**Robotic lawn mower with charging dock**

**Who and why**
- Owners of large gardens want the lawn kept short without spending a weekend on it. Our dealers sell them garden power tools and have no robot to offer.
- The mower works alone inside a boundary wire and goes back to its dock to charge.

**Volume**
- 20,000 a year.

**Work**
- Lawns up to 3,500 m², cut all over every two days, working 12 hours a day.
- 24 V system; 4 hours of mowing per charge at an average of 60 W.
- Slopes up to 45 %.
- Cutting height at least from 25 to 80 mm, set at the control panel.

**Size and mass**
- Passes through a 650 mm gap and under a 330 mm bench rail.
- Mower no more than 17 kg, carried by one person.
- Mower and dock together take no more than 950 x 650 mm of ground.

**Safety**
- Blades at rest within 2 s of a lift, a tilt or a press on the stop control.
- Feels a knock from any side.
- Passes the foot probe test of EN IEC 60335-2-107.

**Environment**
- Outdoors from spring to autumn: sun, rain, wet clippings, grit.
- Mower IPX5, since owners will hose it; dock IPX4.

**Must fit**
- Our mains charger: 29.4 V, 5 A, constant current then constant voltage.
- Our boundary wire, 3.4 mm outside.

**Service**
- Owners change blades from outside the machine. Dealers do the rest with hand tools.

**Making**
- We mould, press, machine, weld, paint and assemble. Our suppliers cast, forge, extrude, sinter, form wire and rubber, wind motors and populate boards.

## Design

**What the lawn asks for**

I start with area. A 240 mm cut at 0.5 m/s covers 0.24 x 0.5 x 3,600 = 432 m²/h. The battery must give 60 W x 4 h = 240 Wh, so I take a 24 V, 10 Ah pack. The given charger refills it at 5 A in two hours plus a tail, say 2.5 h. A 12-hour day then holds two full runs, 8 h and 3,460 m². Two days cover the largest lawn almost twice, which leaves room for overlap and turns. A 180 mm cut would cover it only 1.5 times.

The slope sizes the drives. I budget 15.3 kg for the mower, which weighs 150 N. A 45 % slope pulls back with 62 N, and rolling in grass adds about 14 N if I take a tenth of the load. On 250 mm wheels that is 76 x 0.125 / 2 = 4.8 N m a side. I buy an 80:1 planetary gear motor rated 6 N m, 12 at peak, at 38 rpm, which is 0.5 m/s.

**Wheels round a blade circle**

Two driven rear wheels steer by their difference in speed, and casters follow in front. The disc turns between them, 205 mm ahead of the drive axle. One caster on the middle line would save parts, but its tyre sweeps an 80 mm radius. With its pivot 365 mm ahead of the axle it would reach 40 mm into the blade circle. So I use two casters, 163 mm either side of the middle. They still pass the blade guard by only about 3 mm at the lowest cut. That stays open: the play in swivels and guide rods has to be added up, and the guard's front corners cut back if it uses up the gap.

The battery lies between the wheel motors, 4 mm clear of the brake behind each. Stacked above them, its 1.6 kg would sit about 60 mm higher, on a machine that works on slopes.

Each wheel's 12 mm shaft runs in a 6901 bearing. With the whole mower on one wheel, 150 N acts 38 mm outside that bearing, and bending is 34 MPa. The wheel is moulded in PP-GF30, but the shaft can't drive it directly: 12 N m on a single flat 16 mm long presses with about 140 MPa at its edge. A sintered steel hub takes the flat and passes the torque to a 26 mm hexagon in the plastic at about 9 MPa. A TPE tread with two staggered rows of 20 lugs is moulded over the rim.

The caster spindle is one 8 mm stainless rod with three bends. A 100 N bump from ahead, at axle height and 82 mm below the lower swivel bearing, gives 163 MPa. Soft 304 yields from about 200, so the rod has to be ordered cold-drawn.

**A dry box inside a loose shell**

Hosing and knock sensing pull in different directions: one wants a closed body, the other a body that moves. I separate them. A sealed tub and lid carry everything, and a styled shell floats over them on four rubber columns, 20 mm across and 40 long. Magnets in the shell work Hall sensors under the lid, so the sensing needs no hole in the wall. Switches behind a front bumper would be simpler, but would miss a knock at the side. A lift by the handle, which is part of the tub, leaves the shell where it is; there the inertial unit sees the pitch and the motors report wheels running free.

Tub and lid are PP-GF30, 4 mm thick. I estimate them at 2.5 kg with their seals. In 1.2 mm steel the same area would weigh about twice that and take the mower to about 17.8 kg, over the limit. They meet on a 4 mm silicone cord, squeezed by a quarter, under 14 screws. The axles leave below that joint, so each gets a gasketed housing and a lip seal.

The shell is ASA for the sun, apart from a PC lens over the lamps, and is split into panels that each leave a mould cleanly. Ribbed lugs under the seams take screws from beneath, so none show. At 20,000 a year moulds suit nearly all the plastics; blades and contacts are stamped, and gaskets and foam are die-cut.

**Cutting, and changing the height**

A rigid bar would pass every stone's blow to the spindle. I use a disc with three small blades that swing back on shoulder screws. At 2,400 rpm the tips run at 30 m/s, and each 2.5 g blade pulls outward with only about 16 N. The motor drives the disc directly.

For height, a single 200 mm swing arm would tilt the disc by 10 degrees at the ends of a 70 mm stroke, 42 mm across the cut. So the motor's cup slides upright on two 8 mm rods, moved by an M8 screw. A small gear motor, 420 rpm and 0.06 N m, drives it through 20 and 44 teeth: 191 rpm x 1.25 mm = 4 mm/s, so the full range takes 18 s. Raising 100 N needs about 0.10 N m at the thread, and the gears bring 0.13. The thread locks itself. Range is 20 to 90 mm, with stops 2 mm beyond. A folded EPDM gaiter closes the gap between cup and tub; a sliding seal there would run in grit.

The guard has a closed skirt at the sides and rear. In front, seven skids at 26 mm pitch let the grass in and reach 4 mm below the blades.

**Stopping**

The red bar behind the screen hatch moves 4 mm and works two magnetic channels through the lid. Both channels, a latch and the controller must agree before the drives get power. When the chain opens, relays short the motor windings, which needs no supply.

That stops the blades but only slows the wheels: on a bank of 20 degrees I estimate that the mower would still creep at up to 0.05 m/s, perhaps onto a child or into a road. So each wheel motor is bought with a spring-applied brake on its rear end, 40 mm across and 14 long, which closes whenever the chain opens or the supply fails. Its 0.1 N m becomes 8 N m at the wheel, and a 45 % slope asks for 62 x 0.125 / 2 = 3.9. With the power off the wheels are locked, and the mower is carried.

**Finding the contacts**

The mower parks with all four wheels on the dock's plate. With a bare post on the lawn, a 10 mm rut would part the 5 mm charging plates from their 12 mm contacts. A fork takes the nose fin from 20 mm off centre to 2, and two sprung bronze leaves press on its sides under a hood. Both ends of the 3.4 mm boundary wire come in by a notch in the dock tower's foot, 24 mm high, and reach screw terminals under the hood, which lifts off once its latch is pressed.

**Leads, building and service**

Harnesses run in clips along the tub's side walls. The cutter's lead has a slack loop for the lift, and a single M12 plug serves the shell. Assembly works up from the empty tub: gaiter, cutter module and lift, boards, battery, wheel drives, lid with its console, drive wheels, disc, the shell as one unit, and last the caster wheels. Blades come off from below with one hex key. The battery costs the dealer more work: the shell and 14 lid screws come off first.

**Check against the brief**

- Lawn of 3,500 m² in two days: 6,900 m² of gross cut; to be tested for overlap.
- 24 V, 4 h at 60 W: the battery holds 240 Wh when new, with nothing to spare, and falls short as its cells age. It needs a larger pack, whose capacity and room in the tub have still to be worked out. The 60 W average is to be tested, since the cutter alone draws more at its rated torque, and the wheel brakes take 2 W to stay open.
- 45 % slope: torque met, 4.8 of 6 N m. Grip: missed on wet grass. Nose down, I estimate only 64 N on the drive wheels, so holding back needs a grip of about 0.75, or 62 / 64 = 0.97 where firm turf hardly slows the wheels, more than the tread's soft lugs will find there. Before release it needs cleats that bite into the turf, kept within the wheel's 250 mm to clear the rear panel and proved by pull tests on a wet bank; they may mark the lawn. Their shape, number and material have still to be worked out.
- Cutting height of 25 to 80 mm: met, 20 to 90 mm, set on the console's touch screen.
- 650 mm gap: met, 562 mm wide. 330 mm rail: met, 297 mm high.
- 17 kg: budgeted at 15.3 kg, which leaves 1.7 for the cleats and the larger pack; to be weighed with them. The dock adds 3.5.
- Ground taken: met, 861 x 570 mm with the mower docked.
- Blades at rest in 2 s: I estimate 1.7 s; to be tested.
- Knock from any side, foot probe, IPX5 and IPX4: to be tested. The open front is the guard's critical place, most of all at the 90 mm cut, with the skids 86 mm up. If the probe reaches the blades there, the skids must go further forward and down.
- Sun, wet clippings and grit: not shown yet. The console, hatch and stop button are PC-ABS and need a UV-stabilised grade or a change to ASA; the rest takes a season's trial.
- Charger: met, seven cells fill at 7 x 4.2 = 29.4 V, and the nose plug's pins take 6 A. Boundary wire: met, two ends need 6.8 mm of a notch 32 mm wide.
- Blades changed from outside: met. Dealer service with hand tools: to be tested, since the battery is slow to reach and the axle bearings are pressed in.
- 20,000 a year: the processes suit it; tooling not costed.

The main weakness that remains is grip. The brakes hold the wheels, but on a wet bank locked wheels can still slide, and that could take the mower onto a child or into a road. The model doesn't yet have the cleats; its wheels still carry the soft lugs.

design.py (build123d, millimetres) builds the pieces and their assembly, and ends with product, the parts list, where each made piece names the folder of its shop programs. Its other words: bodies: what moves as one, the first standing still; joins: how the copies of a body hold; joints: a tree, each at 0 in the pose drawn; stops: copies that meet at the end of a range; couples: gears, screws, belts and cables; springs: their two ends; cables: drawn only; order: each copy with the way it comes from, and how far; show: about six seconds of the product at work; bends: pressed aside as the other moves; yearly: how many are made in a year; spec: the ratings, loads, sizes and flows of such a product; drives: what moves each axis; tools: tool points with their payload. Part 1 of 4:

FILE: design.py
"""Robotic lawn mower on its charging dock."""
import math
from collections import defaultdict
from functools import cache
from typing import NamedTuple

from build123d import *


# ---------------------------------------------------------------- Skin
# The styled panels are lofts through sections of crease points (x, y, z), given for the side y > 0 in the mower's frame:
# x from the drive axle toward the tail, z from the wheels' ground. A section starts with the length of its blend.
# A negative blend makes a fine groove along its crease.
WALL = 3
SEAM = 0.4  # each panel stops this far short of a seam
GROOVE_SINK = 0.4  # of the wall


class Loft(NamedTuple):
    sections: tuple
    blends: tuple  # one for each crease that runs through the sections
    form: str = "half"  # "half": one side; "whole": with its mirror image; "ring": whole and closed
    out: tuple = (0, 0, 1)


def on(a, b, share):
    """A point on the straight between two crease points."""
    return a, b, share


def run(a, b, *shares):
    """Crease a, points on the way to b, and b."""
    return a, *(on(a, b, s) for s in shares), b


# Top opening: lip and crown, from front to rear
LIP = (-199, 0, 292), (-197, 67, 291), (-113, 121, 284), (58, 104, 270), (113, 64, 264), (114, 0, 264)
CROWN = (-206, 0, 297), (-204, 73, 296), (-116, 128, 289), (61, 111, 275), (121, 69, 269), (123, 0, 269)
# Cover's lower edge: brow over the lens, trim, flank, wheel arch, tail
BROW = (-334, 0, 250), (-328, 86, 251)
TRIM_TOP, TRIM_KNEE, TRIM_JOINT = (-192, 183, 261), (-152, 228, 189), (-155, 232, 176)
FLANK = (-146, 259, 176), (-113, 272, 177), (0, 269, 184)
ARCH = (21, 264, 226), (93, 259, 241), (118, 241, 246), (152, 181, 253)
TAIL = (177, 105, 236), (181, 0, 236)
# Wheel shoulder: valley, crest and outer edge
VALLEY = (-112, 186, 252), (-88, 186, 258), (70, 165, 256), (135, 128, 260)
CREST = (-68, 226, 269), (-40, 228, 277), (76, 214, 268), (137, 169, 264)
SHOULDER = (-27, 260, 260), (78, 255, 259)
BEVEL = (-184, 180, 267), (-144, 230, 193)
# Nose: sill under the lens, cheek, and foot on the belt
SILL = (-336, 0, 239), (-330, 88, 239), (-203, 177, 246)
CHEEK = (-365, 200, 182), (-308, 217, 128), (-243, 217, 134), (-166, 222, 176)
FOOT = (-497, 0, 126), (-497, 55, 126), (-486, 124, 126), (-469, 160, 126), (-390, 222, 127), (-326, 232, 103), (-223, 239, 107)
TRIM_TIP, TRIM_HEEL, TRIM_LOW = on(FOOT[5], FOOT[6], 0.2), (-296, 246, 98), (-221, 254, 99)
LENS_END = on(SILL[1], SILL[2], 0.64), on(BROW[1], TRIM_TOP, 0.61)
APEX = on(SILL[2], CHEEK[3], 0.47)
# Seam between belt and bumper
BELT = (-514, 0, 113), (-514, 58, 113), (-503, 130, 113), (-483, 173, 113), (-397, 243, 114), (-347, 255, 80), (-342, 258, 55)
ARCH_END = (160, 202, 229)
SEAM_BLENDS = {BROW[1]: 10, SILL[1]: 10, TRIM_TOP: 10, SILL[2]: 3, TRIM_KNEE: 5, TRIM_JOINT: 1, FLANK[0]: 2, FLANK[1]: 2, FLANK[2]: 1, ARCH[0]: 4, ARCH[1]: 10, ARCH[2]: 10, ARCH[3]: 1,
               TAIL[0]: 20, TAIL[1]: 30, FOOT[1]: 15, FOOT[2]: 12, FOOT[3]: 12, FOOT[4]: 10, FOOT[5]: 7, FOOT[6]: 16, TRIM_TIP: 1, TRIM_HEEL: 1, TRIM_LOW: 16, BELT[5]: 4,
               BROW[0]: 30, SILL[0]: 30, LIP[0]: 20, LIP[5]: 20, **dict.fromkeys(LIP[1:5], 3)}


def rim(k, share):
    """Lip and crown points part way along side k of the top opening."""
    return on(LIP[k], LIP[k + 1], share), on(CROWN[k], CROWN[k + 1], share)


COVER = Loft((
    (30, LIP[0], CROWN[0], (-239, 0, 289), (-272, 0, 279), (-303, 0, 267), (-331, 0, 254), BROW[0]),
    (8, LIP[1], CROWN[1], (-236, 76, 288), (-268, 79, 278), (-298, 82, 267), (-325, 84, 255), BROW[1]),
    (6, LIP[2], *run(CROWN[2], BEVEL[0], 0.55, 0.7, 0.85), TRIM_TOP),
    (4, *rim(2, 0.06), *run(VALLEY[0], BEVEL[1], 0.25, 0.55), TRIM_KNEE),
    (3, *rim(2, 0.11), on(VALLEY[0], VALLEY[1], 0.4), on(on(VALLEY[0], BEVEL[1], 0.25), CREST[0], 0.35), on(on(VALLEY[0], BEVEL[1], 0.55), on(CREST[0], FLANK[0], 0.3), 0.35), (-146, 239, 185), TRIM_JOINT),
    (6, *rim(2, 0.17), VALLEY[1], *run(CREST[0], FLANK[0], 0.3, 0.9)),
    (8, *rim(2, 0.38), on(VALLEY[1], VALLEY[2], 0.28), CREST[1], *run(SHOULDER[0], FLANK[1], 0.9)),
    (3, *rim(2, 0.62), on(VALLEY[1], VALLEY[2], 0.55), on(CREST[1], CREST[2], 0.35), *run(on(*SHOULDER, 0.25), FLANK[2], 0.85)),
    (3, *rim(2, 0.78), on(VALLEY[1], VALLEY[2], 0.72), on(CREST[1], CREST[2], 0.58), *run(on(*SHOULDER, 0.5), ARCH[0], 0.7)),
    (12, LIP[3], CROWN[3], VALLEY[2], CREST[2], *run(SHOULDER[1], ARCH[1], 0.6)),
    (12, *rim(3, 0.5), on(VALLEY[2], VALLEY[3], 0.5), (108, 197, 266), *run((111, 233, 257), ARCH[2], 0.6)),
    (6, LIP[4], CROWN[4], VALLEY[3], CREST[3], *run((144, 176, 260), ARCH[3], 0.5)),
    (20, *rim(4, 0.4), (148, 72, 260), (160, 88, 253), *run((168, 98, 246), TAIL[0], 0.5)),
    (30, LIP[5], CROWN[5], (148, 0, 260), (161, 0, 252), *run((171, 0, 245), TAIL[1], 0.5)),
), (0, 2, 12, 10, 6, 2, 0), "ring")

NOSE = Loft((
    (20, SILL[0], (-339, 0, 233), (-378, 0, 231), *run((-482, 0, 176), FOOT[0], 0.5)),
    (15, on(SILL[0], SILL[1], 0.5), (-336, 45, 233), (-378, 55, 231), *run((-482, 55, 176), FOOT[1], 0.5)),
    (6, SILL[1], (-333, 90, 233), (-369, 103, 230), *run((-475, 117, 173), FOOT[2], 0.5)),
    (6, on(SILL[1], SILL[2], 0.14), (-315, 104, 234), (-360, 115, 230), *run((-462, 146, 172), FOOT[3], 0.5)),
    (8, on(SILL[1], SILL[2], 0.45), (-276, 132, 238), (-293, 170, 237), *run((-385, 191, 182), FOOT[4], 0.5)),
    (4, on(SILL[1], SILL[2], 0.58), (-259, 144, 240), (-275, 174, 239), *run(CHEEK[0], on(FOOT[4], FOOT[5], 0.4), 0.25)),
    (5, on(SILL[1], SILL[2], 0.72), (-241, 156, 242), (-250, 177, 240), on(CHEEK[0], APEX, 0.35), CHEEK[1], FOOT[5]),
    (4, on(SILL[1], SILL[2], 0.93), (-211, 175, 243), (-211, 181, 240), on(CHEEK[0], APEX, 0.95), CHEEK[2], FOOT[6]),
    (0, SILL[2], on(SILL[2], CHEEK[3], 0.05), on(SILL[2], CHEEK[3], 0.11), APEX, on(SILL[2], CHEEK[3], 0.75), CHEEK[3]),
), (0, 2, 6, 5, 5, 0), "whole")

LEDGE = (-394, 235, 120), (-334, 250, 94), (-220, 271, 93)
SKIRT = (-338, 255, 83), (-213, 276, 83)
HEM = (-338, 257, 66), (-208, 279, 66), (-139, 280, 66)
SIDE = Loft((
    (0, FOOT[0], *run((-508, 0, 120), BELT[0], 0.35, 0.7)),
    (25, FOOT[1], *run((-508, 57, 120), BELT[1], 0.35, 0.7)),
    (25, FOOT[2], *run((-497, 128, 120), BELT[2], 0.35, 0.7)),
    (25, FOOT[3], *run((-478, 168, 120), BELT[3], 0.35, 0.7)),
    (16, FOOT[4], *run(LEDGE[0], BELT[4], 0.35, 0.7)),
    (3, on(FOOT[4], FOOT[5], 0.8), *run(on(LEDGE[0], LEDGE[1], 0.85), BELT[5], 0.5, 0.75)),
    (4, FOOT[5], LEDGE[1], SKIRT[0], HEM[0], BELT[6]),
    (2, TRIM_TIP, on(*LEDGE[1:], 0.22), on(*SKIRT, 0.22), on(*HEM[:2], 0.22), on(BELT[6], (-208, 280, 55), 0.24)),
    (2, TRIM_HEEL, on(*LEDGE[1:], 0.32), on(*SKIRT, 0.32), on(*HEM[:2], 0.32), on(BELT[6], (-208, 280, 55), 0.34)),
    (16, TRIM_LOW, LEDGE[2], SKIRT[1], HEM[1], (-208, 280, 55)),
    (12, on(TRIM_LOW, TRIM_JOINT, 0.5), on(LEDGE[2], FLANK[0], 0.5), on(SKIRT[1], FLANK[1], 0.45), HEM[2], (-135, 281, 55)),
    (0, TRIM_JOINT, *FLANK, (23, 270, 181)),
    (4, None, None, None, ARCH[0], (38, 266, 206)),
    (10, None, None, None, ARCH[1], (107, 263, 221)),
    (10, None, None, None, ARCH[2], (134, 243, 225)),
    (0, None, None, None, ARCH[3], ARCH_END),
), (0, 2, 2, 0, 0))

BUMPER = Loft((
    (25, BELT[0], (-518, 0, 109), (-519, 0, 96), (-521, 0, 55)),
    (25, BELT[1], (-518, 59, 109), (-519, 59, 96), (-521, 60, 55)),
    (25, BELT[2], (-507, 131, 109), (-508, 132, 96), (-511, 134, 55)),
    (25, BELT[3], (-486, 176, 109), (-487, 177, 96), (-489, 180, 55)),
    (16, BELT[4], (-400, 246, 109), (-401, 247, 96), (-402, 250, 55)),
    (0, BELT[5], on(*BELT[5:], 0.2), on(*BELT[5:], 0.5), BELT[6]),
), (0, 2, 4, 0), "whole")

REAR = Loft((
    (30, TAIL[1], (195, 0, 214), (189, 0, 174), (202, 0, 150), (200, 0, 96), (188, 0, 77)),
    (20, TAIL[0], (192, 100, 214), (187, 100, 174), (200, 100, 150), (197, 100, 96), (184, 100, 77)),
    (4, ARCH[3], (168, 176, 226), (169, 178, 178), (181, 160, 138), (174, 164, 98), (157, 164, 74)),
    (-1.7, ARCH_END, (161, 199, 213), (160, 198, 175), (159, 196, 130), (151, 196, 99), (144, 190, 86)),
    (0, (104, 205, 216), (111, 204, 204), (124, 202, 175), (134, 199, 132), (136, 198, 100), (134, 193, 87)),
), (0, 5, 4, 6, 8, 0), "whole", (1, 0, 0))

LENS = Loft(((30, BROW[0], SILL[0]), (10, BROW[1], SILL[1]), (0, LENS_END[1], LENS_END[0])), (0, 0), "whole")
UPPER_TRIM = Loft(((0, LENS_END[1], LENS_END[0]), (10, TRIM_TOP, SILL[2]), (5, TRIM_KNEE, on(SILL[2], CHEEK[3], 0.92)), (0, TRIM_JOINT, CHEEK[3])), (0, 0))
LOWER_TRIM = Loft(((0, TRIM_JOINT, CHEEK[3]), (16, TRIM_LOW, FOOT[6]), (0, TRIM_HEEL, TRIM_TIP)), (0, 0))
BEZEL = Loft((
    (20, LIP[0], (-181, 0, 258), (-178, 0, 246)),
    (3, LIP[1], (-180, 58, 258), (-177, 56, 246)),
    (3, LIP[2], (-106, 108, 258), (-104, 105, 246)),
    (3, LIP[3], (55, 96, 254), (54, 93, 246)),
    (3, LIP[4], (104, 58, 253), (101, 56, 246)),
    (20, LIP[5], (105, 0, 253), (102, 0, 246)),
), (0, 3, 0), "ring")
SHELL = COVER, NOSE, SIDE, BUMPER, REAR, LENS, UPPER_TRIM, LOWER_TRIM, BEZEL

# Dock hood, from its lower front edge over the roof; its front leans back for draft
HOOD_FOOT = (-641, 0, 75), (-641, 78, 75), (-617, 101, 81)
HOOD_KNEE = (-638, 0, 169), (-638, 76, 168), (-615, 98, 165)
HOOD_BROW = (-570, 0, 237), (-568, 77, 236), (-551, 98, 225)
HOOD_ARCH = (-523, 107, 114), (-521, 105, 160), (-458, 104, 214)
HOOD_STEP = [[on(a, b, share) for a, b in zip(HOOD_KNEE, HOOD_BROW)] for share in (0.22, 0.36)]
HOOD = Loft((
    (0, *run(*HOOD_FOOT[:2], 0.45, 0.65), HOOD_FOOT[2], (-549, 105, 114), HOOD_ARCH[0]),
    (7, *run(*HOOD_KNEE[:2], 0.45, 0.6), *run(HOOD_KNEE[2], HOOD_ARCH[1], 0.7)),
    (2, *run(*HOOD_STEP[0][:2], 0.45, 0.56), *run(HOOD_STEP[0][2], on(*HOOD_ARCH[1:], 0.22), 0.7)),
    (2, (-606, 0, 190), (-606, 33, 190), on(*HOOD_STEP[1][:2], 0.62), HOOD_STEP[1][1], *run(HOOD_STEP[1][2], on(*HOOD_ARCH[1:], 0.36), 0.7)),
    (7, *run(*HOOD_BROW[:2], 0.62, 0.76), *run(HOOD_BROW[2], HOOD_ARCH[2], 0.7)),
    (4, (-414, 0, 252), (-414, 32, 252), (-390, 59, 254), (-389, 80, 253), *run((-402, 98, 244), (-410, 102, 219), 0.7)),
    (0, (-412, 0, 238), (-412, 31, 238), (-387, 58, 236), (-385, 83, 233), *run((-395, 101, 226), (-400, 103, 219), 0.7)),
), (20, 3, 3, -1.1, 4, 0, 0), "across")


# ---------------------------------------------------------------- Fastening
class Screw(NamedTuple):
    """A thread-forming screw for plastics, and what is moulded for it."""
    d: float
    pilot: float
    clear: float
    boss: float
    eye: float
    seat: float  # thickness under the head


BIG, SMALL = Screw(4.2, 3.3, 4.6, 8.4, 11, 4), Screw(2.9, 2.3, 3.2, 6, 8, 3)


class Lug(NamedTuple):
    """A rib that leaves one panel at root (x, y, its lowest z) and ends in an eye (x, y, z) under a boss of the next panel."""
    root: tuple
    eye: tuple
    boss_on: Loft
    screw: Screw = BIG
    top: float = 0  # the rib's height, where it rises above the eye
    steep: bool = False  # its boss hangs from a steep slope, and is cored right up to it
    rise: float = 50  # degrees of its lower edge; steeper where the notch at the seam would leave only a neck
    wide: bool = False  # its eye is wider, for the knocks that it carries


# Lugs and bosses under the shell
LUGS = {
    SIDE: (Lug((-506, 95, 107), (-452, 92, 165), NOSE, rise=70, wide=True), Lug((-428, 207, 107), (-412, 160, 170), NOSE, rise=70, wide=True),
           Lug((-142, 274, 160), (-138, 182, 222), COVER, steep=True, wide=True), Lug((60, 275, 219), (60, 247, 243), COVER, rise=80), Lug((152, 226, 231), (120, 180, 244), COVER, top=256),
           Lug((-250, 285, 82), (-250, 243, 86), LOWER_TRIM, SMALL, 110), Lug((-180, 285, 120), (-191, 236, 124), LOWER_TRIM, SMALL, 160)),
    BUMPER: (Lug((-530, 62, 97), (-504, 62, 102), SIDE, top=125), Lug((-468, 207, 97), (-450, 185, 102), SIDE, top=125), Lug((-420, 244, 97), (-406, 222, 102), SIDE, top=125)),
    NOSE: (Lug((-352, 55, 223), (-294, 55, 241), COVER), Lug((-268, 152, 226), (-245, 116, 252), COVER)),
    LENS: (Lug((-296, 121, 244), (-281, 99, 248), COVER, SMALL, 262),),
    UPPER_TRIM: (Lug((-224, 170, 250), (-208, 146, 254), COVER, SMALL, 268), Lug((-186, 207, 222), (-160, 184, 232), COVER, SMALL, 250)),
    BEZEL: (Lug((-146, 76, 266), (-165, 106, 270), COVER, SMALL, 298), Lug((72, 70, 250), (92, 104, 254), COVER, SMALL, 275)),
}
NEIGHBOURS = {SIDE: (NOSE, COVER, LOWER_TRIM), BUMPER: (SIDE,), NOSE: (COVER, LENS), LENS: (COVER,), UPPER_TRIM: (COVER, NOSE), BEZEL: (COVER,)}
RIB, WIDE_EYE = 2, 14
COVE, ROOT, NICK = 1.5, 0.8, 0.5  # radii inside the mouldings: between walls, at the roots of ribs, and where there is little room
SHUT_OFF = 3.5  # degrees that an upright edge leans where the mould parts along it
SHARP = 35  # faces that meet at more than this angle make a corner
TONGUES, TONGUE_Z, TONGUE_W = ((158, 30, 20), (142, 146, 40), (100, 183, 56)), 224, 17  # rear panel to cover: x, y and the depth of the gussets
HAND_WINDOW, REAR_SILL = (136, 86, 157), (181, 104, 280)  # width, height and level; the rib under it: x, level and width
MOUNTS, MOUNT_D, MOUNT_L, MOUNT_BOSS = ((-300, 150), (148, 76)), 20, 40, (12, 6.6, (6.92, 12))  # rubber columns under the shell
BUMP_MAGNET = (-226, 75, 245)
LIGHT_AT, LIGHT_HOLES = (-313, 0, 247), ((0, 40), (0, -40))
BADGE_AT, BADGE = (-268, 0), (38, 108, 8)  # length, width, corner

# Charging fin on the nose
FIN_TOP = (-504, 221), (-410, 230), (-388, 231)
FIN_FOOT = (-388, 226.5), (-482.5, 176.5), (-497.5, 127), (-513, 120)
FIN_W, FIN_BLENDS, FIN_SHOULDER, FIN_SHOULDER_W = 54, (7, 2.5), ((-499, 165), (-476, 184)), 92
FIN_SCREWS = (-470, 0, 190), (-436, 0, 204)
NOSE_LEAD = (-453, 14)
PLATE_AT, PLATE_SLOPE, PLATE = (-453, 27.2, 220), 5.5, (84, 5, 0.8, 1.8, 5)  # length, width, thickness, legs, tabs

# ---------------------------------------------------------------- Chassis
HULL = (-428, 78), (-392, 118), (-140, 118), (-95, 160), (100, 160), (124, 136)
HULL_R, HULL_WALL, HULL_DRAFT, HULL_COVE = 16, 4, 2, 1.6
SEAL_Z, FRONT_FLOOR, REAR_FLOOR, FLOOR_STEP = 172, 130, 86, -54
FLOOR_Z, BAY_Z = FRONT_FLOOR + HULL_WALL, REAR_FLOOR + HULL_WALL
GROOVE_W, GROOVE_H, FLANGE, CORD = 5, 5.5, 8, 4
LID_TOP, LID_DRAFT, LID_SLOPE = 238, 5, ((-440, 186), (-305, 206), (-262, 238))
LID_UNDER = LID_TOP - HULL_WALL
LID_SCREWS = (-441, 45), (-332, 131), (-245, 131), (-165, 131), (-70, 173), (70, 173), (137, 112)
LID_RIBS = (-250, 111), (-115, 124), (36, 146), (82, 146)
FRONT_EAR = (-386, 124), (-386, 172), (-372, 182), (-350, 182), (-286, 160), (-276, 124)
HANDLE = (130, 96), (179, 91), (179, 62)
GRIP, GRIP_DEPTH = (148, 32, 110), 22  # x, length and width of the hand hole; the bar behind it
BUFFER_Y, BUFFER_Z = 87, 92  # ribs that catch the rear panel before it reaches the tyres
VENT_Z, NOSE_SOCKET_Z, PLUG_D, SWITCH_AT, SWITCH_D = 136, 150, 12, (66, 112), 20
SOUNDER_AT = (SWITCH_AT[0], -SWITCH_AT[1])
CLIPS = (-340, 98), (-260, 104), (-125, 100)
BATTERY_X, BATTERY = 24, (138, 84, 76)
BATTERY_SCREWS, BRACKET_Z, PAD = ((-33, 56), (72, 56)), 102, (100, 60, 4)

# Boards: length, width and screw holes
BOARD = 1.6
MAIN_X, MAIN_BOARD, MAIN_BACKING = 110, (210, 110), 36
HEIGHT_AT, HEIGHT_BOARD = (-168, 84), (56, 94)
LOOP_AT, LOOP_BOARD, LOOP_HOLES = (-388, 0, 142), (40, 130), ((0, 34), (0, -34))
HALL_BOARD, HALL_HOLES, HALL_PITCH, HALL_Z = (56, 20), ((23.5, 0), (-23.5, 0)), 12, 231.5
STOP_BOARD, STOP_PITCH = (84, 20), 72
DISPLAY_BOARD, DISPLAY_HOLES, DISPLAY_Z = (104, 100), ((47, 45), (47, -45), (-47, 45), (-47, -45)), 247
LIGHT_BOARD = (20, 150)
DOCK_AT, DOCK_BOARD, DOCK_HOLES = (-559, 0, 196), (46, 130), ((-2, 50), (-2, -50), (-15, 0))
# Where each lead plugs in
SOCKETS = {
    "main": {"battery": (6, 44), "switch": (-14, 44), "left wheel": (86, 16), "right wheel": (-86, 16), "cutter": (52, 44), "lift": (25.5, 44),
             "rain": (-28, 44), "height": (-42, 44), "loop": (-58, 44), "lid": (-86, 44), "nose": (88, 44), "sounder": (37.5, 44)},
    "height": {"main": (24, -3)}, "loop": {"main": (10, 52)}, "hall": {"display": (0, -5)}, "stop": {"display": (0, -5)}, "light": {"main": (3, 20)},
    "display": {"main": (34, -22), "hall 1": (-28, -26), "hall 2": (-28, 26), "stop": (34, -1), "screen": (0, 44)},
    "dock": {"left": (8, 36), "right": (8, -36), "keypad": (17, 0), "supply": (-16, 38), "boundary": (-16, -54), "guide": (8, -58)},
}

# ---------------------------------------------------------------- Wheel drives; along the axle, Y counts from the mower's middle and Z from the wheel's inner face
WHEEL_R, TREAD_R, RIM_R, WHEEL_Y, WHEEL_W = 125, 118, 111.5, 197, 40
SPOKES, SPOKE_W, POCKET_R, POCKET_Z, POCKET_DRAFT, TREAD_LUGS = 5, 44, 62, 23, 28, 20
RING_R, RING_Z, RING_HOOK_R = (104, 110.5), 38.5, 94
CAP_R, CAP_Z, CAP_HOOK_R, WEB_Z = 24.4, 43, 23.8, 24
CAP_LEG_W = 6
DIMPLES, DIMPLE_R = 10, 33
HUB_AF, HUB_L, SHAFT_D, SHAFT_FLAT = 26, 16, 12, 4.5
HUB_BORE = SHAFT_D + 0.06, SHAFT_FLAT + 0.03
PORT_Y, PORT_D, PORT_SCREWS, GASKET, GASKET_HOLE = 171, 54.4, ((35, 22), (35, -22), (-35, 22), (-35, -22)), 1.5, 8
HOUSING_Y, HOUSING, GEARBOX_D, GEARBOX_L, GEARBOX_PCD = PORT_Y + 0.8 * GASKET, (86, 66, 4), 48, 62, 40
WHEEL_MOTOR_D, WHEEL_MOTOR_L = 45, 50
WHEEL_BRAKE = 40, 14  # diameter and length, behind the motor; it ends 4 short of the battery
B6901, B608, LIP_SEAL = (12, 24, 6), (8, 22, 7), (12, 26, 7)  # bore, outside, width
SEAT_GRIP, SEAT_STOCK, BEARING_EDGE = 0.03, 0.22, 0.3  # a bearing's seat is moulded small, and reamed down to the bearing's corner
MOTOR_RING, SCREW_RING, RAIN_RING, PANEL_CORD, SQUEEZED = (48, 2), (5, 1), (4, 1), 1.5, 0.75  # O-rings: bore, cord
INNER_RING, PUSH_ON, SHAFT_ROOT = {B6901: 15.8, B608: 12.5}, 1, 12

# ---------------------------------------------------------------- Casters
CASTER_R, CASTER_W, CASTER_RIM_R, CASTER_DISC_R, CASTER_SCREW_R = 50, 38, 41, 44, 26
SWIVEL, TRAIL = (-365, 163), 30
ROD, ARM_Y, ARM_Z, BEND_R, SPINDLE_TOP, AXLE_END = 8, 34, 108, 12, 178, -13
SWIVEL_Z, CASTER_HUB_L = 128, 27

# ---------------------------------------------------------------- Cutter and lift
CUTTER_X, CUT, CUT_RANGE, OVERTRAVEL, SWEEP = -205, 60, (20, 90), 2, 240
BLADE, BLADE_HOLE, BLADE_END, BLADE_BEVEL = (35, 18, 0.6), 6, 7, 20
BLADE_R = round(math.sqrt((SWEEP / 2) ** 2 - (BLADE[1] / 2) ** 2) - BLADE[0] + BLADE_END, 1)
BLADE_SCREW = (10, 2.6, 5.8, 1.5, 7)  # head, its height, shoulder, its height, M4 thread
DISC_R, DISC_Z, DISC_RISE = 101, CUT + 1.2, 11
CUTTER_HUB, HUB_PILOT, HUB_PCD, SET_SCREW = (40, 10), (14, 3), 27, (5, 16)
HUB_Z, CUP_Z = DISC_Z + DISC_RISE, CUT + 28
GUARD_R, GUARD_ROOF, GUARD_WALL, GUARD_DROP, GUARD_RIB, GUARD_PCD = SWEEP / 2 + 12, 2.5, 3, 32, 8, 66.4
SKIDS, SKID_R, SKID_FOOT, SKID_RUN, SKIRT_RAMP = range(-78, 79, 26), SWEEP / 2 + 8, 5, 34, (-45, -85)
CUP_D, CUP_H, CUP_WALL, CUP_FLANGE, CUP_RIB = 78, 113, 3, 4, 15
CUTTER_MOTOR, CUTTER_PCD, CUTTER_JOURNAL, CUTTER_SHAFT, CUTTER_FLAT = (57, 62), 38, 10, 8, 3.5
COLLAR_R, COLLAR_Z, TIE_W = (64, 67.5), 141, 4.8
GUIDES, GUIDE, SOCKET_Z, SOCKET_DEPTH, BUSH_D = ((-120, 42), (-120, -42)), (8, 125), 135, 11.5, 8.2
GUIDE_SLOT, LEAD_PLAY = 1, 0.8  # the second rod's hole in the tower is this much longer than wide; end play of the lead screw, which the cutter's weight takes up
GUIDE_CAP, GUIDE_PLAY = (12, 3.3), 0.8  # width and height of the tower's caps, which keep the rods in their sockets; the rods' end play under them
BUSH_UP, NUT_UP, NUT_DOWN, NUT_D = 12, 6, 12, 8.9  # from the bracket's top; the hole for the M8 insert
BUSH_DOWN = CUP_Z + CUP_H + CUT_RANGE[0] - CUT - OVERTRAVEL - SOCKET_Z  # past either end of the range, the bushes meet the sockets or the tower's roof
LEAD_X, LEAD_PITCH, MODULE, GEAR_TEETH, PINION_TEETH, GEAR_Z, GEAR_W = -107, 1.25, 1, 44, 20, 136, 8
PINION_X = LEAD_X + MODULE * (GEAR_TEETH + PINION_TEETH) / 2
SHELF_Z, TOWER_X, TOWER_SCREWS = 149, -96, ((-75, 42), (-75, -42))
TOWER_Z = CUP_Z + CUP_H + BUSH_UP + CUT_RANGE[1] - CUT + OVERTRAVEL
LIFT_MOTOR, LIFT_PCD, LIFT_MAGNET, RING_MAGNET, MAGNET_DROP = (25, 52), 17, (-168, 75), (3.2, 8, 3), 8
LIFT_MAGNET_Z = CUP_Z + CUP_H - MAGNET_DROP - RING_MAGNET[2]

# ---------------------------------------------------------------- Console
CONSOLE_FOOT = (-168, 52), (-116, 76), (-86, 95), (36, 82), (91, 54)
CONSOLE_TOP = (-130, 48), (-110, 56), (-81, 76), (32, 63), (81, 46)
CONSOLE_Z, CONSOLE_WALL, CONSOLE_SLOPE, CONSOLE_CROWN, DECK_Z = LID_TOP + 2, 2.5, 4.5, 273.5, 259
HATCH_X, HINGE, KNUCKLE_W, KNUCKLE_FINS, HINGE_PIN, HATCH_OPEN = (-109, 32), (-116, 277), 84, 11, (4, 100), 99
HATCH_RIBS, HATCH_RIB_W = (-100, -62, -24), 76
HATCH_WEBS, HATCH_MAGNET, HATCH_MAGNET_GAP = (24, 40), (23, 0), 0.6
SCREEN_X, GLASS, WINDOW, DISPLAY = -36, (104, 112, 2), (68, 82), (64, 77, 4)  # a 3.5 inch module
GLASS_TAPE, TAPE_WINDOW, TAPE_R = (102, 110, 0.5), (70, 84), 3  # seals the glass, and lets the console grow in the sun
LID_WINDOW, CONSOLE_SCREWS = ((-133, 54), (19, 54)), ((-142, 22), (-84, 70), (14, 62))
CONSOLE_SEAL = ((-169, 53), (-117, 77), (-86, 96), (33, 83)), ((-162, 48), (-113, 71), (-84, 89), (25, 76))
CONSOLE_GASKET = 3  # soft enough not to bow the lid between the screws
STOP_X, STOP, STOP_SEAT, STOP_TRAVEL, STOP_TOP = 58, (33, 95, 9), 266, 4, 277
STOP_STEMS, STEM_D, STEM_Z, STOP_MAGNET_Z, STOP_WELL = ((0, 15), (0, -15)), 6.4, 252, 242.7, 252
STOP_SPRING, LATCH_SPRING = (0.9, 10, 7, 30), (0.8, 10, 6, 28)  # wire, outside, coils, free length
RAIN_PINS = (97, 6), (97, -6)

# ---------------------------------------------------------------- Dock, in the mower's frame
PLATE_H, PLATE_WALL, PLATE_EDGE = 14, 3.5, 4
PLATE_FOOT = (-659, 115), (-611, 156), (-536, 170), (-429, 285), (120, 285), (177, 249)
PLATE_TOP = (-647, 106), (-606, 146), (-528, 156), (-412, 266), (90, 264), (114, 242)
ANCHORS, ANCHOR_WELL, ANCHOR_HOLE = ((-600, 131), (-216, 241), (85, 195)), 19, 9
STUD, STUD_H, STUD_PITCH, STUD_X, STUD_Y = (6, 3.4), 1.5, (25, 17), (-445, 95), (126, 246)
CHEVRONS, CHEVRON_RUN, RAMP_GROOVES = range(-350, 100, 123), 62, (124, 137, 150, 163)
LOOP_WIRE = (-622, 14)  # where the guide wire enters the plate
PLATE_RIBS, PLATE_GATE = (range(-545, 100, 68), range(-204, 205, 68)), (-239, 34)
TOWER_FOOT, TOWER_TAPER, TOWER_WALL = ((-637, 76), (-614, 96), (-526, 103)), 1.5, 3
TOWER_ROOF = (-645, 140), (-562, 222), (-552, 229)
TOWER_EAVES = (68, 229), (104, 112)
PLINTH = (-642, 92), (-617, 112), (-470, 119), (-470, 104), (-527, 62)
PLINTH_TOP = (-645, 12), (-614, 19), (-528, 41), (-465, 23)
PLINTH_RIM, PLINTH_BEVEL = ((-642, -92, 7), (-642, 92, 7), (-617, 112, 9), (-528, 116, 31), (-470, 119, 18)), 33
NOTCH, DOCK_SCREWS = (32, 24, 8), ((-588, 104, 18.5), (-505, 102, 31))
LATCH_Z, LATCH, LATCH_X, LATCH_TRAVEL, LATCH_STEMS, LATCH_WALL_X = 131, (62, 38, 9), -642, 7, ((18, 0), (-18, 0)), -620
CONTACT_X, CONTACT_Z, CONTACT_Y, CONTACT_HOLES, CONTACT_BOSS = -521, 221, 35.7, (47, 60), 10
CONTACT, CONTACT_BENDS, CONTACT_LEGS = (12, 0.8, 1.6), (96.4, 58), (27, 66, 42)  # width, thickness, bend radius
CONTACT_FREE = 7  # degrees that it springs in when the mower has left: 8 at its knee, for 4 N
FORK, FORK_Z, FORK_W, FORK_T = ((-514, 29), (-458, 29.6), (-428, 47.5)), 211.5, 101, 3  # takes the fin from 20 off centre to 2
TERMINAL_WINDOW, KEYPAD_WINDOW = (34, 22), (18, 60)  # in the tower's roof, under the hood
HOOD_PEG, HOOD_PEG_H = (-541, 48), 5
HOOD_PANEL = (-54, -8), (54, -8), (54, 60), (36, 80), (-36, 80), (-54, 60)  # raised round the latch, from the middle of the hood's lower edge
KEYPAD_X, KEYPAD, KEYS = -542, (40, 62, 10), ((0, 9), (0, -16))


# ---------------------------------------------------------------- Lofted panels
def spot(p, depth=0.0, family=()):
    """Where a crease point lies, depth under the outer face."""
    if isinstance(p[0], tuple):
        return spot(p[0], depth, family) * (1 - p[2]) + spot(p[1], depth, family) * p[2]
    return Vector(p) - mitres(family)[p] * depth if depth else Vector(p)


@cache
def mitres(family):
    """For each crease point, the way from the inner to the outer face of a wall 1 thick: all facets that meet there keep their thickness."""
    normals = defaultdict(list)
    for panel in family:
        rows, corners = [s[1:] for s in panel.sections], []
        for a, b in zip(rows, rows[1:]):
            for facet in zip(a, a[1:], b[1:], b):
                if None not in facet:
                    q = [spot(p) for p in facet]
                    corners += [(facet[k], (q[k - 3] - q[k]).normalized().cross((q[k - 1] - q[k]).normalized())) for k in range(4)]
        way = math.copysign(1, sum(n.dot(Vector(panel.out)) for _, n in corners))
        for p, n in corners:
            normals[p] += [n * way, Vector(n.X, -n.Y, n.Z) * way] if p[1] == 0 else [n * way]
    ways = {}
    for p, group in normals.items():
        ways[p], weight = sum(group, Vector()).normalized(), sum(n.length for n in group)
        for _ in range(12):
            ways[p] += sum((n * (1 - n.normalized().dot(ways[p])) for n in group), Vector()) / weight
    return ways


class Node(NamedTuple):
    top: Vector
    under: Vector
    blends: tuple  # from section to section, and within the section

    def toward(self, other, share):
        return Node(self.top + (other.top - self.top) * share, self.under + (other.under - self.under) * share, self.blends)

    def grooved(self, way):
        return self._replace(top=self.top + (self.under - self.top) * GROOVE_SINK) if self.blends[way] < 0 else self

    def mirrored(self):
        return Node(*(Vector(v.X, -v.Y, v.Z) for v in self[:2]), self.blends)


def blended(grid, way, ring=False):
    """Rounds the creases between the rows of a grid. Gives the rows of control points, and the rows that each span takes."""
    grid = grid + grid[:2] if ring else grid
    rows, spans = [grid[0]], []
    for before, row, after in zip(grid, grid[1:], grid[2:]):
        spans.append(slice(len(rows) - 1, len(rows) + 1))
        if not any(p.blends[way] for p in row if p):
            rows.append(row)
            continue
        start, end = ([p and q and p.toward(q, min(abs(p.blends[way]) / (q.top - p.top).length, 0.45)) for p, q in zip(row, side)] for side in (before, after))
        spans.append(slice(len(rows), len(rows) + 3))
        rows += [start, [p and p.grooved(way) for p in row], end]
    if ring:
        return [rows[-1], *rows[1:]], spans
    return [*rows, grid[-1]], [*spans, slice(len(rows) - 1, len(rows) + 1)]


def drawn_in(grid, gap, ring):
    """The grid with its free edges moved in by gap."""
    def at(i, j):
        return grid[i % len(grid)][j] if (ring or 0 <= i < len(grid)) and 0 <= j < len(grid[0]) else None

    def moved(i, j):
        p = node = at(i, j)
        facets = [(a, b) for a in (-1, 1) for b in (-1, 1) if p and at(i + a, j) and at(i, j + b) and at(i + a, j + b)]
        for di, dj in ((sum(a for a, _ in facets), 0), (0, sum(b for _, b in facets))):
            if di or dj:
                di, dj = (di > 0) - (di < 0), (dj > 0) - (dj < 0)
                inner, edges = at(i + di, j + dj), [q for k in (-1, 1) if (q := at(i + k * dj, j + k * di))]
                share = min(gap / min((inner.top - p.top).cross((q.top - p.top).normalized()).length for q in edges), 0.3)
                node = Node(node.top + (inner.top - p.top) * share, node.under + (inner.under - p.under) * share, p.blends)
        return node
    return [[moved(i, j) for j in range(len(grid[0]))] for i in range(len(grid))]


@cache
def patches(panel, wall, gap):
    """The control nets of the blended loft's facets and blends, by their place, and how many lie round a ring."""
    family = SHELL if panel in SHELL else (panel,)
    grid = [[p and Node(spot(p), spot(p, wall, family), tuple(b and SEAM_BLENDS.get(p, b) for b in (section[0], blend))) for p, blend in zip(section[1:], panel.blends)] for section in panel.sections]
    ring = panel.form == "ring"
    if panel.form == "across":
        grid = [[*(p.mirrored() for p in row[:0:-1]), *row] for row in grid]
    elif panel.form != "half":
        grid = [*([p.mirrored() for p in row] for row in grid[-1 - ring:0:-1]), *grid]
    grid, along = blended(drawn_in(grid, gap, ring), 0, ring)
    grid, over = blended(list(zip(*grid)), 1)
    nets = {(i, j): [row[b] for row in grid[a]] for i, a in enumerate(over) for j, b in enumerate(along)}
    return {k: net for k, net in nets.items() if all(map(all, net))}, len(along) + (not ring)


def touches(net, low, high):
    """Whether a patch reaches into a box."""
    return all(min(c) < b and max(c) > a for c, a, b in zip(zip(*(tuple(v) for row in net for p in row for v in p[:2])), low, high))


@cache
def skin(panel, wall=WALL, gap=SEAM, near=None):
    """The panel as a solid, thickened inward; with near = (low corner, high corner), only its part round that box."""
    nets, turn = patches(panel, wall, gap)
    if near:
        hit = [k for k, net in nets.items() if touches(net, *near)]
        nets = {k: net for k, net in nets.items() if hit and all(min(c) <= v <= max(c) for v, c in zip(k, zip(*hit)))}
    faces = []
    for (i, j), net in nets.items():
        faces += [Face.make_bezier_surface([[p[side] for p in row] for row in net]) for side in (0, 1)]
        for di, dj, edge in ((-1, 0, net[0]), (1, 0, net[-1]), (0, -1, [row[0] for row in net]), (0, 1, [row[-1] for row in net])):
            if (i + di, (j + dj) % turn) not in nets:
                faces.append(Face.make_bezier_surface([p[:2] for p in edge]))
    return Solid(Shell(faces)).fix() if faces else None


# ---------------------------------------------------------------- Features
def tan(degrees):
    return math.tan(math.radians(degrees))


def pairs(points):
    """Each point (x, y, ...) and its mirror image."""
    return [(p[0], side * p[1], *p[2:]) for p in points for side in (1, -1)]


def shifted(points, by):
    return [(by[0] + x, by[1] + y) for x, y in points]


def around(radius, count, start=0):
    return [(radius * math.cos(a), radius * math.sin(a)) for a in (math.radians(start + 360 * k / count) for k in range(count))]


def outline(points, radius=0.0, grow=0.0, mirrored=False):
    """A polygon with rounded corners, grown or shrunk; mirrored: the points give the half y > 0."""
    points = [*points, *((x, -y) for x, y in points[::-1])] if mirrored else list(points)
    if sum(a[0] * b[1] - b[0] * a[1] for a, b in zip(points, points[1:] + points[:1])) < 0:
        points.reverse()
    with BuildSketch() as shape:
        Polygon(*points, align=None)
        if radius:
            fillet(shape.vertices(), radius)
        if grow:
            offset(amount=grow, kind=Kind.INTERSECTION)
    return shape.sketch


def oblong(length, width, radius=0.0, at=(0, 0)):
    return outline(shifted(((-length / 2, width / 2), (length / 2, width / 2)), at[:1] + (0,)), radius, mirrored=True).moved(Pos(0, at[1]))


def slot(length, width, at):
    """A slot with round ends, along y."""
    with BuildSketch() as shape:
        with Locations(at):
            SlotOverall(length, width, 90)
    return shape.sketch


def octagon(length, width, corner, grow=0.0, radius=0.0):
    x, y = length / 2, width / 2
    return outline(((-x, y - corner), (corner - x, y), (x - corner, y), (x, y - corner)), radius, grow, True)


def slab(shape, root, tip, draft=1.0, mode=Mode.ADD, plane=Plane.XY):
    """Extrudes a sketch from level root to level tip, narrowing by its draft."""
    solids = extrude(shape.faces(), abs(tip - root), taper=draft, mode=Mode.PRIVATE).solids()
    return add([plane.offset(root) * (solid if tip > root else solid.mirror(Plane.XY)) for solid in solids], mode=mode)


def across(points, mode=Mode.ADD, plane=Plane.XZ, width=800, grow=0.0, radius=0.0):
    """Extrudes a side profile to both sides."""
    return extrude(plane * outline(points, radius, grow), width / 2, both=True, mode=mode)


def turned(points, mode=Mode.ADD, at=(0, 0)):
    """Revolves a profile (r, z) about an upright axis."""
    return revolve(Plane.XZ.moved(Pos(*at)) * outline(points), Axis((*at, 0), (0, 0, 1)), mode=mode)


def posts(points, d, root, tip, draft=1.0, mode=Mode.ADD, plane=Plane.XY):
    """Round bosses or holes from level root to level tip, d across at the tip."""
    height, foot = abs(tip - root), (Align.CENTER, Align.CENTER, Align.MIN)
    with Locations(*[plane.location * Location((p[0], p[1], root), (0 if tip > root else 180, 0, 0)) for p in points]):
        if draft:
            return Cone(d / 2 + height * tan(draft), d / 2, height, align=foot, mode=mode)
        return Cylinder(d / 2, height, align=foot, mode=mode)


def pattern(profile, points, plane, mode):
    """A turned profile (r, level) at each point."""
    with BuildPart(mode=Mode.PRIVATE) as one:
        turned(profile)
    return add([plane.location * Pos(p[0], p[1]) * one.part for p in points], mode=mode)


LAND, PIN_DRAFT = 6, 0.8  # a core pin is straight for this length, and tapered for the rest


def bore(d, mouth, floor, lead, land=None):
    """The side of a hole, from its floor to the lead-in at its mouth. A deep moulded one is straight only near the mouth (land = 0),
    at the floor (1), or in the middle (0.5), from where it opens to both ends."""
    way, spare = math.copysign(1, floor - mouth), abs(floor - mouth) - lead - LAND
    if land is None or spare < 1:
        return [(0, floor), (d / 2, floor), *([(d / 2, mouth + way * lead)] if lead else []), (d / 2 + lead, mouth)]
    start, flare = mouth + way * (lead + land * spare), land * spare * tan(PIN_DRAFT)
    return list(dict.fromkeys((round(r, 4), round(z, 4)) for r, z in (
        (0, floor), (d / 2 + (1 - land) * spare * tan(PIN_DRAFT) * (1 if land else -1), floor), (d / 2, start + way * LAND), (d / 2, start),
        (d / 2 + flare, mouth + way * lead), (d / 2 + flare + lead, mouth))))


def holes(points, d, mouth, floor, lead=0.4, plane=Plane.XY, mode=Mode.SUBTRACT, land=None):
    return pattern([*bore(d, mouth, floor, lead, land), (0, mouth)], points, plane, mode)


def bosses(points, screw, root, tip, floor, plane=Plane.XY):
    """Screw bosses from the level root, inside a wall, cored from the tip to the level floor."""
    return pattern([*bore(screw.pilot, tip, floor, 0.4, 0), (screw.boss / 2, tip), (screw.boss / 2 + abs(tip - root) * tan(1), root), (0, root)], points, plane, Mode.ADD)


def bar(a, b, width):
    """The plan of a rib from a to b."""
    side = Vector(a[1] - b[1], b[0] - a[0]).normalized() * width / 2
    return outline([tuple(Vector(*p[:2]) + side * s)[:2] for p, s in ((a, -1), (b, -1), (b, 1), (a, 1))])


def ribs(lines, root, tip, width=RIB, mode=Mode.ADD):
    """Ribs that are width thick at their tips."""
    return slab(Sketch([bar(a, b, width + 2 * abs(tip - root) * tan(0.6)).face() for a, b in lines]), root, tip, 0.6, mode)


def rib(a, b, root, tip, width=RIB, mode=Mode.ADD):
    return ribs([(a, b)], root, tip, width, mode)


def off_axis(point):
    return math.hypot(point.X, point.Y)


def corners(part, where=lambda p: True, outside=False):
    """A part's sharp inside edges, or its outside ones, whose middles lie where asked."""
    sides = defaultdict(list)
    for face in part.faces():
        for edge in face.edges():
            sides[edge].append((edge, face))
    found = []
    for (edge, face), (_, other) in (pair for pair in sides.values() if len(pair) == 2):
        if where(middle := edge @ 0.5):
            a, b = face.normal_at(middle), other.normal_at(middle)
            if a.get_angle(b) > SHARP and (a.cross(b).dot(edge % 0.5) > 0) == outside:
                found.append(edge)
    return found


def ceiling(panel, x, y):
    """Where an upright through (x, y) meets the panel's inner face, and the way out through the wall there."""
    point, normal = min(skin(panel, near=((x - 1, y - 1, 0), (x + 1, y + 1, 400))).find_intersection_points(Axis((x, y, 0), (0, 0, 1))), key=lambda hit: hit[0].Z)
    return point, normal * math.copysign(1, normal.Z)


def roof(panel, x, depth=0.0):
    """The plane that touches the panel's outer face on its middle line, or lies depth under it."""
    point, normal = ceiling(panel, x, 0.01)
    normal = Vector(normal.X, 0, normal.Z).normalized()
    return Plane(origin=Vector(x, 0, point.Z + (WALL - depth) / normal.Z), x_dir=(normal.Z, 0, -normal.X), z_dir=normal)


def hanging_boss(panel, at, d, core, pocket=None, steep=False):
    """A cored boss from the panel's inner face down to the point at; pocket: (d, depth) of a seat in its end; steep: cored right up to that face."""
    point, normal = ceiling(panel, *at[:2])
    with BuildPart() as boss:
        posts([at], d, point.Z + 25, at[2], 0.8)
        split(bisect_by=Plane(origin=point + normal * WALL * 0.45, z_dir=normal), keep=Keep.BOTTOM)
        holes([at], core, at[2], point.Z + 20 if steep else point.Z - core / 2 * math.hypot(normal.X, normal.Y) / normal.Z - 0.3, 0 if pocket else 0.4, land=0)
        if pocket:
            holes([at], pocket[0], at[2], at[2] + pocket[1])
    return boss.part

def lug_plane(size):
    """The middle plane of a lug, with x from the eye toward the root."""
    x, y = size.root[0] - size.eye[0], size.root[1] - size.eye[1]
    return Plane(origin=(*size.eye[:2], 0), x_dir=(x, y, 0), z_dir=(y, -x, 0))


def notch(panel, size):
    """A relief in the panel's inner edge where a lug passes under the seam; it lets the lug out of the mould."""
    along, lips = lug_plane(size), []
    rims = [[along.to_local_coords(p.under) for p in line] for net in patches(panel, WALL, SEAM)[0].values() for line in (net[0], net[-1], *list(zip(*net))[::len(net[0]) - 1])]
    for side in (3.2, -3.2):
        crossings = [a + (b - a) * (side - a.Z) / (b.Z - a.Z) for line in rims for a, b in zip(line, line[1:]) if (a.Z - side) * (b.Z - side) < 0]
        lips.append(along.from_local_coords(min((p for p in crossings if p.X > 0), key=lambda p: p.X)))
    a, b = lips
    out = (b - a).cross(Vector(0, 0, 1)).normalized()
    out *= math.copysign(1, out.dot(along.x_dir))
    with BuildPart() as relief:
        slab(outline([tuple(p + out * reach)[:2] for p, reach in ((a, -2), (b, -2), (b, 1.4), (a, 1.4))], grow=0.6), max(a.Z, b.Z) + 18, min(a.Z, b.Z) - 3, SHUT_OFF)
        floor = (b - a).cross(out)
        split(bisect_by=Plane(origin=a - Vector(0, 0, 0.7), z_dir=floor * floor.Z), keep=Keep.TOP)
    return relief.part


def lug(panel, size):
    """A rib from the panel's wall to its eye. It follows the next panels' inner faces, and its lower edge rises to the eye."""
    (x, y, z), screw, low = size.eye, size.screw, size.root[2]
    reach, under, top = math.dist(size.root[:2], (x, y)), z - screw.seat, size.top or z
    heel, eye = screw.boss / 2 + 0.2, WIDE_EYE if size.wide else screw.eye
    knee = max(min(heel + (under - low) / tan(size.rise), reach - 12), heel + 3)
    with BuildPart() as arm:
        rib(size.root, (x, y), top, low - 1, RIB + (screw is BIG) * 0.6)
        across([(-1, under), (heel, under), (knee, low), (reach + 1, low), (reach + 1, top + 1), (-1, top + 1)], Mode.INTERSECT, lug_plane(size))
        posts([(x, y)], eye, z, under)
        posts([(x, y)], eye + 0.6, top + 1, z, SHUT_OFF, Mode.SUBTRACT)
        holes([(x, y)], screw.clear, z, under, 0)
    rest, box = arm.part, arm.part.bounding_box()
    for other, wall in ((panel, 0.75 * WALL), *((other, WALL + 0.5) for other in NEIGHBOURS[panel])):
        if wall_there := skin(other, wall, -0.2, (tuple(box.min), tuple(box.max))):
            rest = min(rest.cut(wall_there).solids(), key=lambda solid: solid.distance_to((x, y, z)))
    return rest


def fittings(panel):
    """The panel's lugs, and the bosses that it gives to the lugs of others, on the side y > 0."""
    return [*(lug(panel, size) for size in LUGS.get(panel, ())),
            *(hanging_boss(panel, size.eye, size.screw.boss, size.screw.pilot, steep=size.steep) for sizes in LUGS.values() for size in sizes if size.boss_on is panel)]


def both_sides(solids):
    return [*solids, *(solid.mirror(Plane.XZ) for solid in solids)]


# ---------------------------------------------------------------- Shell
def make_top_cover():
    own = [*(hanging_boss(COVER, (x, y, TONGUE_Z), BIG.boss, BIG.pilot) for x, y, _ in TONGUES),
           hanging_boss(COVER, (*MOUNTS[1], SEAL_Z + MOUNT_L), *MOUNT_BOSS, steep=True),
           hanging_boss(COVER, BUMP_MAGNET, 11, 6.4, (8.06, 3)),
           hanging_boss(COVER, (*shifted(LIGHT_HOLES, LIGHT_AT)[0], LIGHT_AT[2]), SMALL.boss, SMALL.pilot)]
    badge = roof(COVER, BADGE_AT[0] + 8)
    with BuildPart() as cover:
        add([skin(COVER), *both_sides(fittings(COVER) + own)], clean=False)
        slab(octagon(*BADGE, grow=2).moved(Pos(-8, 0)), 3, -1.5, 30, Mode.SUBTRACT, badge)  # seat of the badge
    return cover.part


def make_nose():
    own = [hanging_boss(NOSE, (*MOUNTS[0], SEAL_Z + MOUNT_L), *MOUNT_BOSS)]
    with BuildPart() as nose:
        for x, y, z in FIN_SCREWS:  # level seats for the fin
            for root, tip, keep in ((z - 18, z, Keep.TOP), (z + 2, ceiling(NOSE, x - 7, y + 1)[0].Z - 1.5, Keep.BOTTOM)):
                with BuildPart():
                    posts([(x, y)], 14, root, tip)
                    split(bisect_by=roof(NOSE, x, WALL / 2), keep=keep)
        add([skin(NOSE), *both_sides(fittings(NOSE) + own)])
        with BuildPart(mode=Mode.SUBTRACT):
            for x, y, z in FIN_SCREWS:
                turned([(0, z), (BIG.clear / 2, z), (BIG.clear / 2, z - BIG.seat), (4.5, z - BIG.seat), (4.8, z - 20), (0, z - 20)], at=(x, y))
            posts([NOSE_LEAD], 10, 210, 170)
            add(both_sides([notch(NOSE, size) for size in LUGS[NOSE]]))
    return nose.part


@cache
def dressed(panel):
    """A panel with its lugs and bosses."""
    with BuildPart() as piece:
        sides = list if panel.form == "half" else both_sides
        add([skin(panel), *sides(fittings(panel))], clean=False)
        if panel in LUGS:
            add(sides([notch(panel, size) for size in LUGS[panel]]), clean=False, mode=Mode.SUBTRACT)
    return piece.part


def left_hand(panel):
    right = dressed(panel)
    with BuildPart() as piece:
        add(right.mirror(Plane.XZ), clean=False)
    return piece.part


def make_right_side_panel():
    return dressed(SIDE)


def make_left_side_panel():
    return left_hand(SIDE)


def make_right_upper_trim():
    return dressed(UPPER_TRIM)


def make_left_upper_trim():
    return left_hand(UPPER_TRIM)


def make_right_lower_trim():
    return dressed(LOWER_TRIM)


def make_left_lower_trim():
    return left_hand(LOWER_TRIM)


def make_bumper():
    return dressed(BUMPER)


def make_light_lens():
    return dressed(LENS)


def make_bezel():
    return dressed(BEZEL)


REAR_ROOT = 206  # behind the rear panel: its ribs are drawn from here


def inside_rear(solid):
    """What lies in front of the middle of the rear panel's wall."""
    box = solid.bounding_box()
    return min(solid.cut(skin(REAR, WALL / 2, near=(tuple(box.min), tuple(box.max)))).solids(), key=lambda part: part.center().X)


def forward_rib(y, z, width, height, front):
    """A rib that is width by height at its front edge."""
    lean = 2 * (REAR_ROOT - front) * tan(0.5)
    slab(oblong(width + lean, height + lean, at=(y, z)), REAR_ROOT, front, 0.5, plane=Plane.YZ)


def tongue(x, y, depth):
    """A tongue on two gussets that reaches forward from the rear panel, under a boss of the cover."""
    front, under = x - 7, TONGUE_Z - BIG.seat
    with BuildPart() as bracket:
        for side in (1, -1):
            forward_rib(y + side * (TONGUE_W - 3.6) / 2, under + 1 - depth / 2, 1.6, depth, front)
        across([(front + 2, under + 2), (front + 2, under + 0.5), (REAR_ROOT, under - depth), (REAR_ROOT, under + 2)], Mode.INTERSECT)
        forward_rib(y, TONGUE_Z - BIG.seat / 2, TONGUE_W, BIG.seat - 0.1, front)
        fillet(corners(bracket.part), NICK)
    return inside_rear(bracket.part)


@cache
def rear_body():
    (width, height, level), (sill_x, sill_z, sill_w) = HAND_WINDOW, REAR_SILL
    with BuildPart() as sill:
        forward_rib(0, sill_z, sill_w, RIB, sill_x)
    fixed = [inside_rear(sill.part), *both_sides([tongue(*size) for size in TONGUES])]
    with BuildPart() as panel:
        add([skin(REAR), *fixed], clean=False)
        slab(oblong(width, height, 14, (0, level)), REAR_ROOT, sill_x - 5, 2, Mode.SUBTRACT, Plane.YZ)  # the hand reaches the carrying handle through it
    return panel.part


def make_rear_panel():
    with BuildPart() as panel:
        add(rear_body(), clean=False)
        posts(pairs(TONGUES), BIG.clear, TONGUE_Z + 1, TONGUE_Z - BIG.seat - 1, 0, Mode.SUBTRACT)
    return panel.part


def fin_block(inset):
    """The fin's outside, or with inset the room in it: a narrow blade on a wider shoulder."""
    (front, brow), (tail, _), (toe, low) = FIN_TOP[0], FIN_TOP[-1], FIN_FOOT[-1]
    with BuildPart() as shoulder:
        slab(oblong(90, FIN_SHOULDER_W + 12 - 2 * inset, 8 - inset, (toe + 49 + inset, 0)), low - 10, brow, 6)
        across([(toe - 5, low - 20), (toe - 5, FIN_SHOULDER[0][1] - 15), *FIN_SHOULDER, (tail, FIN_SHOULDER[1][1] + 4), (tail, low - 20)], Mode.INTERSECT, grow=-inset)
    with BuildPart() as blade:
        slab(oblong(200, FIN_W + 2 * (brow - low + 10) * tan(1.5) - 2 * inset, at=(toe + 80, 0)), low - 10, brow + 20, 1.5)
        across([(toe - 1, low - 20), *FIN_TOP, (tail + 6, low - 20)], Mode.INTERSECT, grow=-inset)
        fillet(edges().filter_by(Axis.Y).filter_by_position(Axis.Z, brow - 6, brow + 1).sort_by(Axis.X)[0], FIN_BLENDS[0] - inset)
        fillet([edge for edge in edges() if abs(edge.center().Y) > 1 and edge.center().Z > low and edge.center().X < tail - inset], ROOT if inset else FIN_BLENDS[1])
        add(shoulder.part)
    return blade.part


@cache
def fin_body():
    with BuildPart() as fin:
        add(fin_block(0))
        add(fin_block(WALL), mode=Mode.SUBTRACT)
        across([(-370, 236), *FIN_FOOT, (-530, 112), (-530, 60), (-370, 60)], Mode.SUBTRACT)
        top = Plane(origin=(FIN_TOP[0][0], 0, FIN_TOP[0][1]), z_dir=(-tan(PLATE_SLOPE), 0, 1), x_dir=(1, 0, tan(PLATE_SLOPE)))
        for y in (11, -11):
            slab(oblong(104, 14, at=(42, y)), 1, -1.2, 55, Mode.SUBTRACT, top)  # grooves along the top
        for x, y, z in FIN_SCREWS:
            under = FIN_TOP[0][1] + (x - FIN_TOP[0][0]) * tan(PLATE_SLOPE) - WALL
            bosses([(x, y)], BIG, under + 1, z, under - 0.4)
    return fin.part


def plate_plane(side):
    """The seat of a charging plate on one side of the fin; z points out."""
    return Plane(origin=(PLATE_AT[0], side * PLATE_AT[1], PLATE_AT[2]), x_dir=(1, 0, tan(PLATE_SLOPE)), z_dir=(0, side, 0))


def make_charging_fin():
    length, width, thick = PLATE[:3]
    with BuildPart() as fin:
        add(fin_body())
        for side in (1, -1):
            for end in (1, -1):  # slots for the plate's legs, with room for its bends
                slab(oblong(thick + 0.2, width + 0.2, at=(end * (length - thick) / 2, 0)), 0.5, -5, 0, Mode.SUBTRACT, plate_plane(side))
                slab(oblong(3.6, width + 0.8, at=(end * (length / 2 - 1.5), 0)), 0.5, -1.7, 2, Mode.SUBTRACT, plate_plane(side))
    return fin.part


def strip(legs, bends, thick, radius, width):
    """A bent strip. Its first leg lies along x on z = 0; a positive bend turns it up."""
    here = Plane.XZ
    with BuildPart() as bent:
        for leg, bend in zip(legs, (*bends, 0)):
            extrude(here * oblong(leg, thick, at=(leg / 2, thick / 2)), width / 2, both=True)
            here = Plane(here.location * Pos(leg, 0))
            if bend:
                centre = Pos(0, thick + radius if bend > 0 else -radius)
                section = here.location * Location((0, thick / 2, 0), (0, 90, 0)) * oblong(width, thick)
                revolve(section, Axis((here.location * centre).position, here.z_dir * math.copysign(1, bend)), abs(bend))
                here = Plane(here.location * centre * Rot(0, 0, bend) * centre.inverse())
    return bent.part


PLATE_BEND_R = 2 * PLATE[2]
PLATE_LEGS = PLATE[4], PLATE[3], PLATE[0] - 2 * (PLATE[2] + PLATE_BEND_R), PLATE[3], PLATE[4]
TAB_BEND = 45  # its tabs are bent over inside the fin


def make_charging_plate():
    return strip(PLATE_LEGS, (TAB_BEND, 90, 90, TAB_BEND), PLATE[2], PLATE_BEND_R, PLATE[1])


# ---------------------------------------------------------------- Chassis
CUTTER = (CUTTER_X, 0)
LEAD, PINION = (LEAD_X, 0), (PINION_X, 0)
HALL_AT = {"hall 1": (*BUMP_MAGNET[:2], 180), "hall 2": (BUMP_MAGNET[0], -BUMP_MAGNET[1], 0), "stop": (STOP_X, 0, -90)}  # x, y, turn
HALL_SCREWS = [tuple((Location((x, y, 0), (0, 0, turn)) * Pos(*hole)).position)[:2] for x, y, turn in HALL_AT.values() for hole in HALL_HOLES]
AXLES = tuple(Location((0, 0, WHEEL_R), (0, 0, turn)) * Rot(90, 0, 0) for turn in (0, 180))  # left and right; z points out along the axle


def hull(grow):
    return outline(HULL, HULL_R, grow, True)


def tub_block(inset):
    """The tub's outside, or with inset the room in it: shallow over the cutter, deep round battery and motors."""
    with BuildPart() as block:
        slab(hull(-inset), SEAL_Z, REAR_FLOOR - 1, HULL_DRAFT)
        across([(-460, 190), (-460, FRONT_FLOOR), (FLOOR_STEP, FRONT_FLOOR), (FLOOR_STEP + 3, REAR_FLOOR), (150, REAR_FLOOR), (150, 190)], Mode.INTERSECT, grow=-inset, radius=6)
        fillet(corners(block.part, lambda p: p.Z < SEAL_Z - 1, outside=True), HULL_COVE + HULL_WALL - inset)
    return block.part


def card_guide(at, way, top):
    """A slotted post that takes the edge of an upright board; way: from the edge toward the board's middle."""
    x, y = at
    foot = BAY_Z if x > FLOOR_STEP else FLOOR_Z
    grow = 2 * (top - foot) * tan(0.5)
    with BuildPart() as guide:
        slab(bar((x - way[0] * (3 + grow), y - way[1] * (3 + grow)), (x + way[0] * 3, y + way[1] * 3), 7.2 + grow), foot - 1, top, 0.5)
        slab(bar((x - way[0] * (0.15 + grow / 2), y - way[1] * (0.15 + grow / 2)), (x + way[0] * 5, y + way[1] * 5), BOARD + 0.2 + grow), top, foot, 0.5, Mode.SUBTRACT)
    return guide.part


def mirrored_lines(lines):
    return [((a[0], side * a[1]), (b[0], side * b[1])) for a, b in lines for side in (1, -1)]
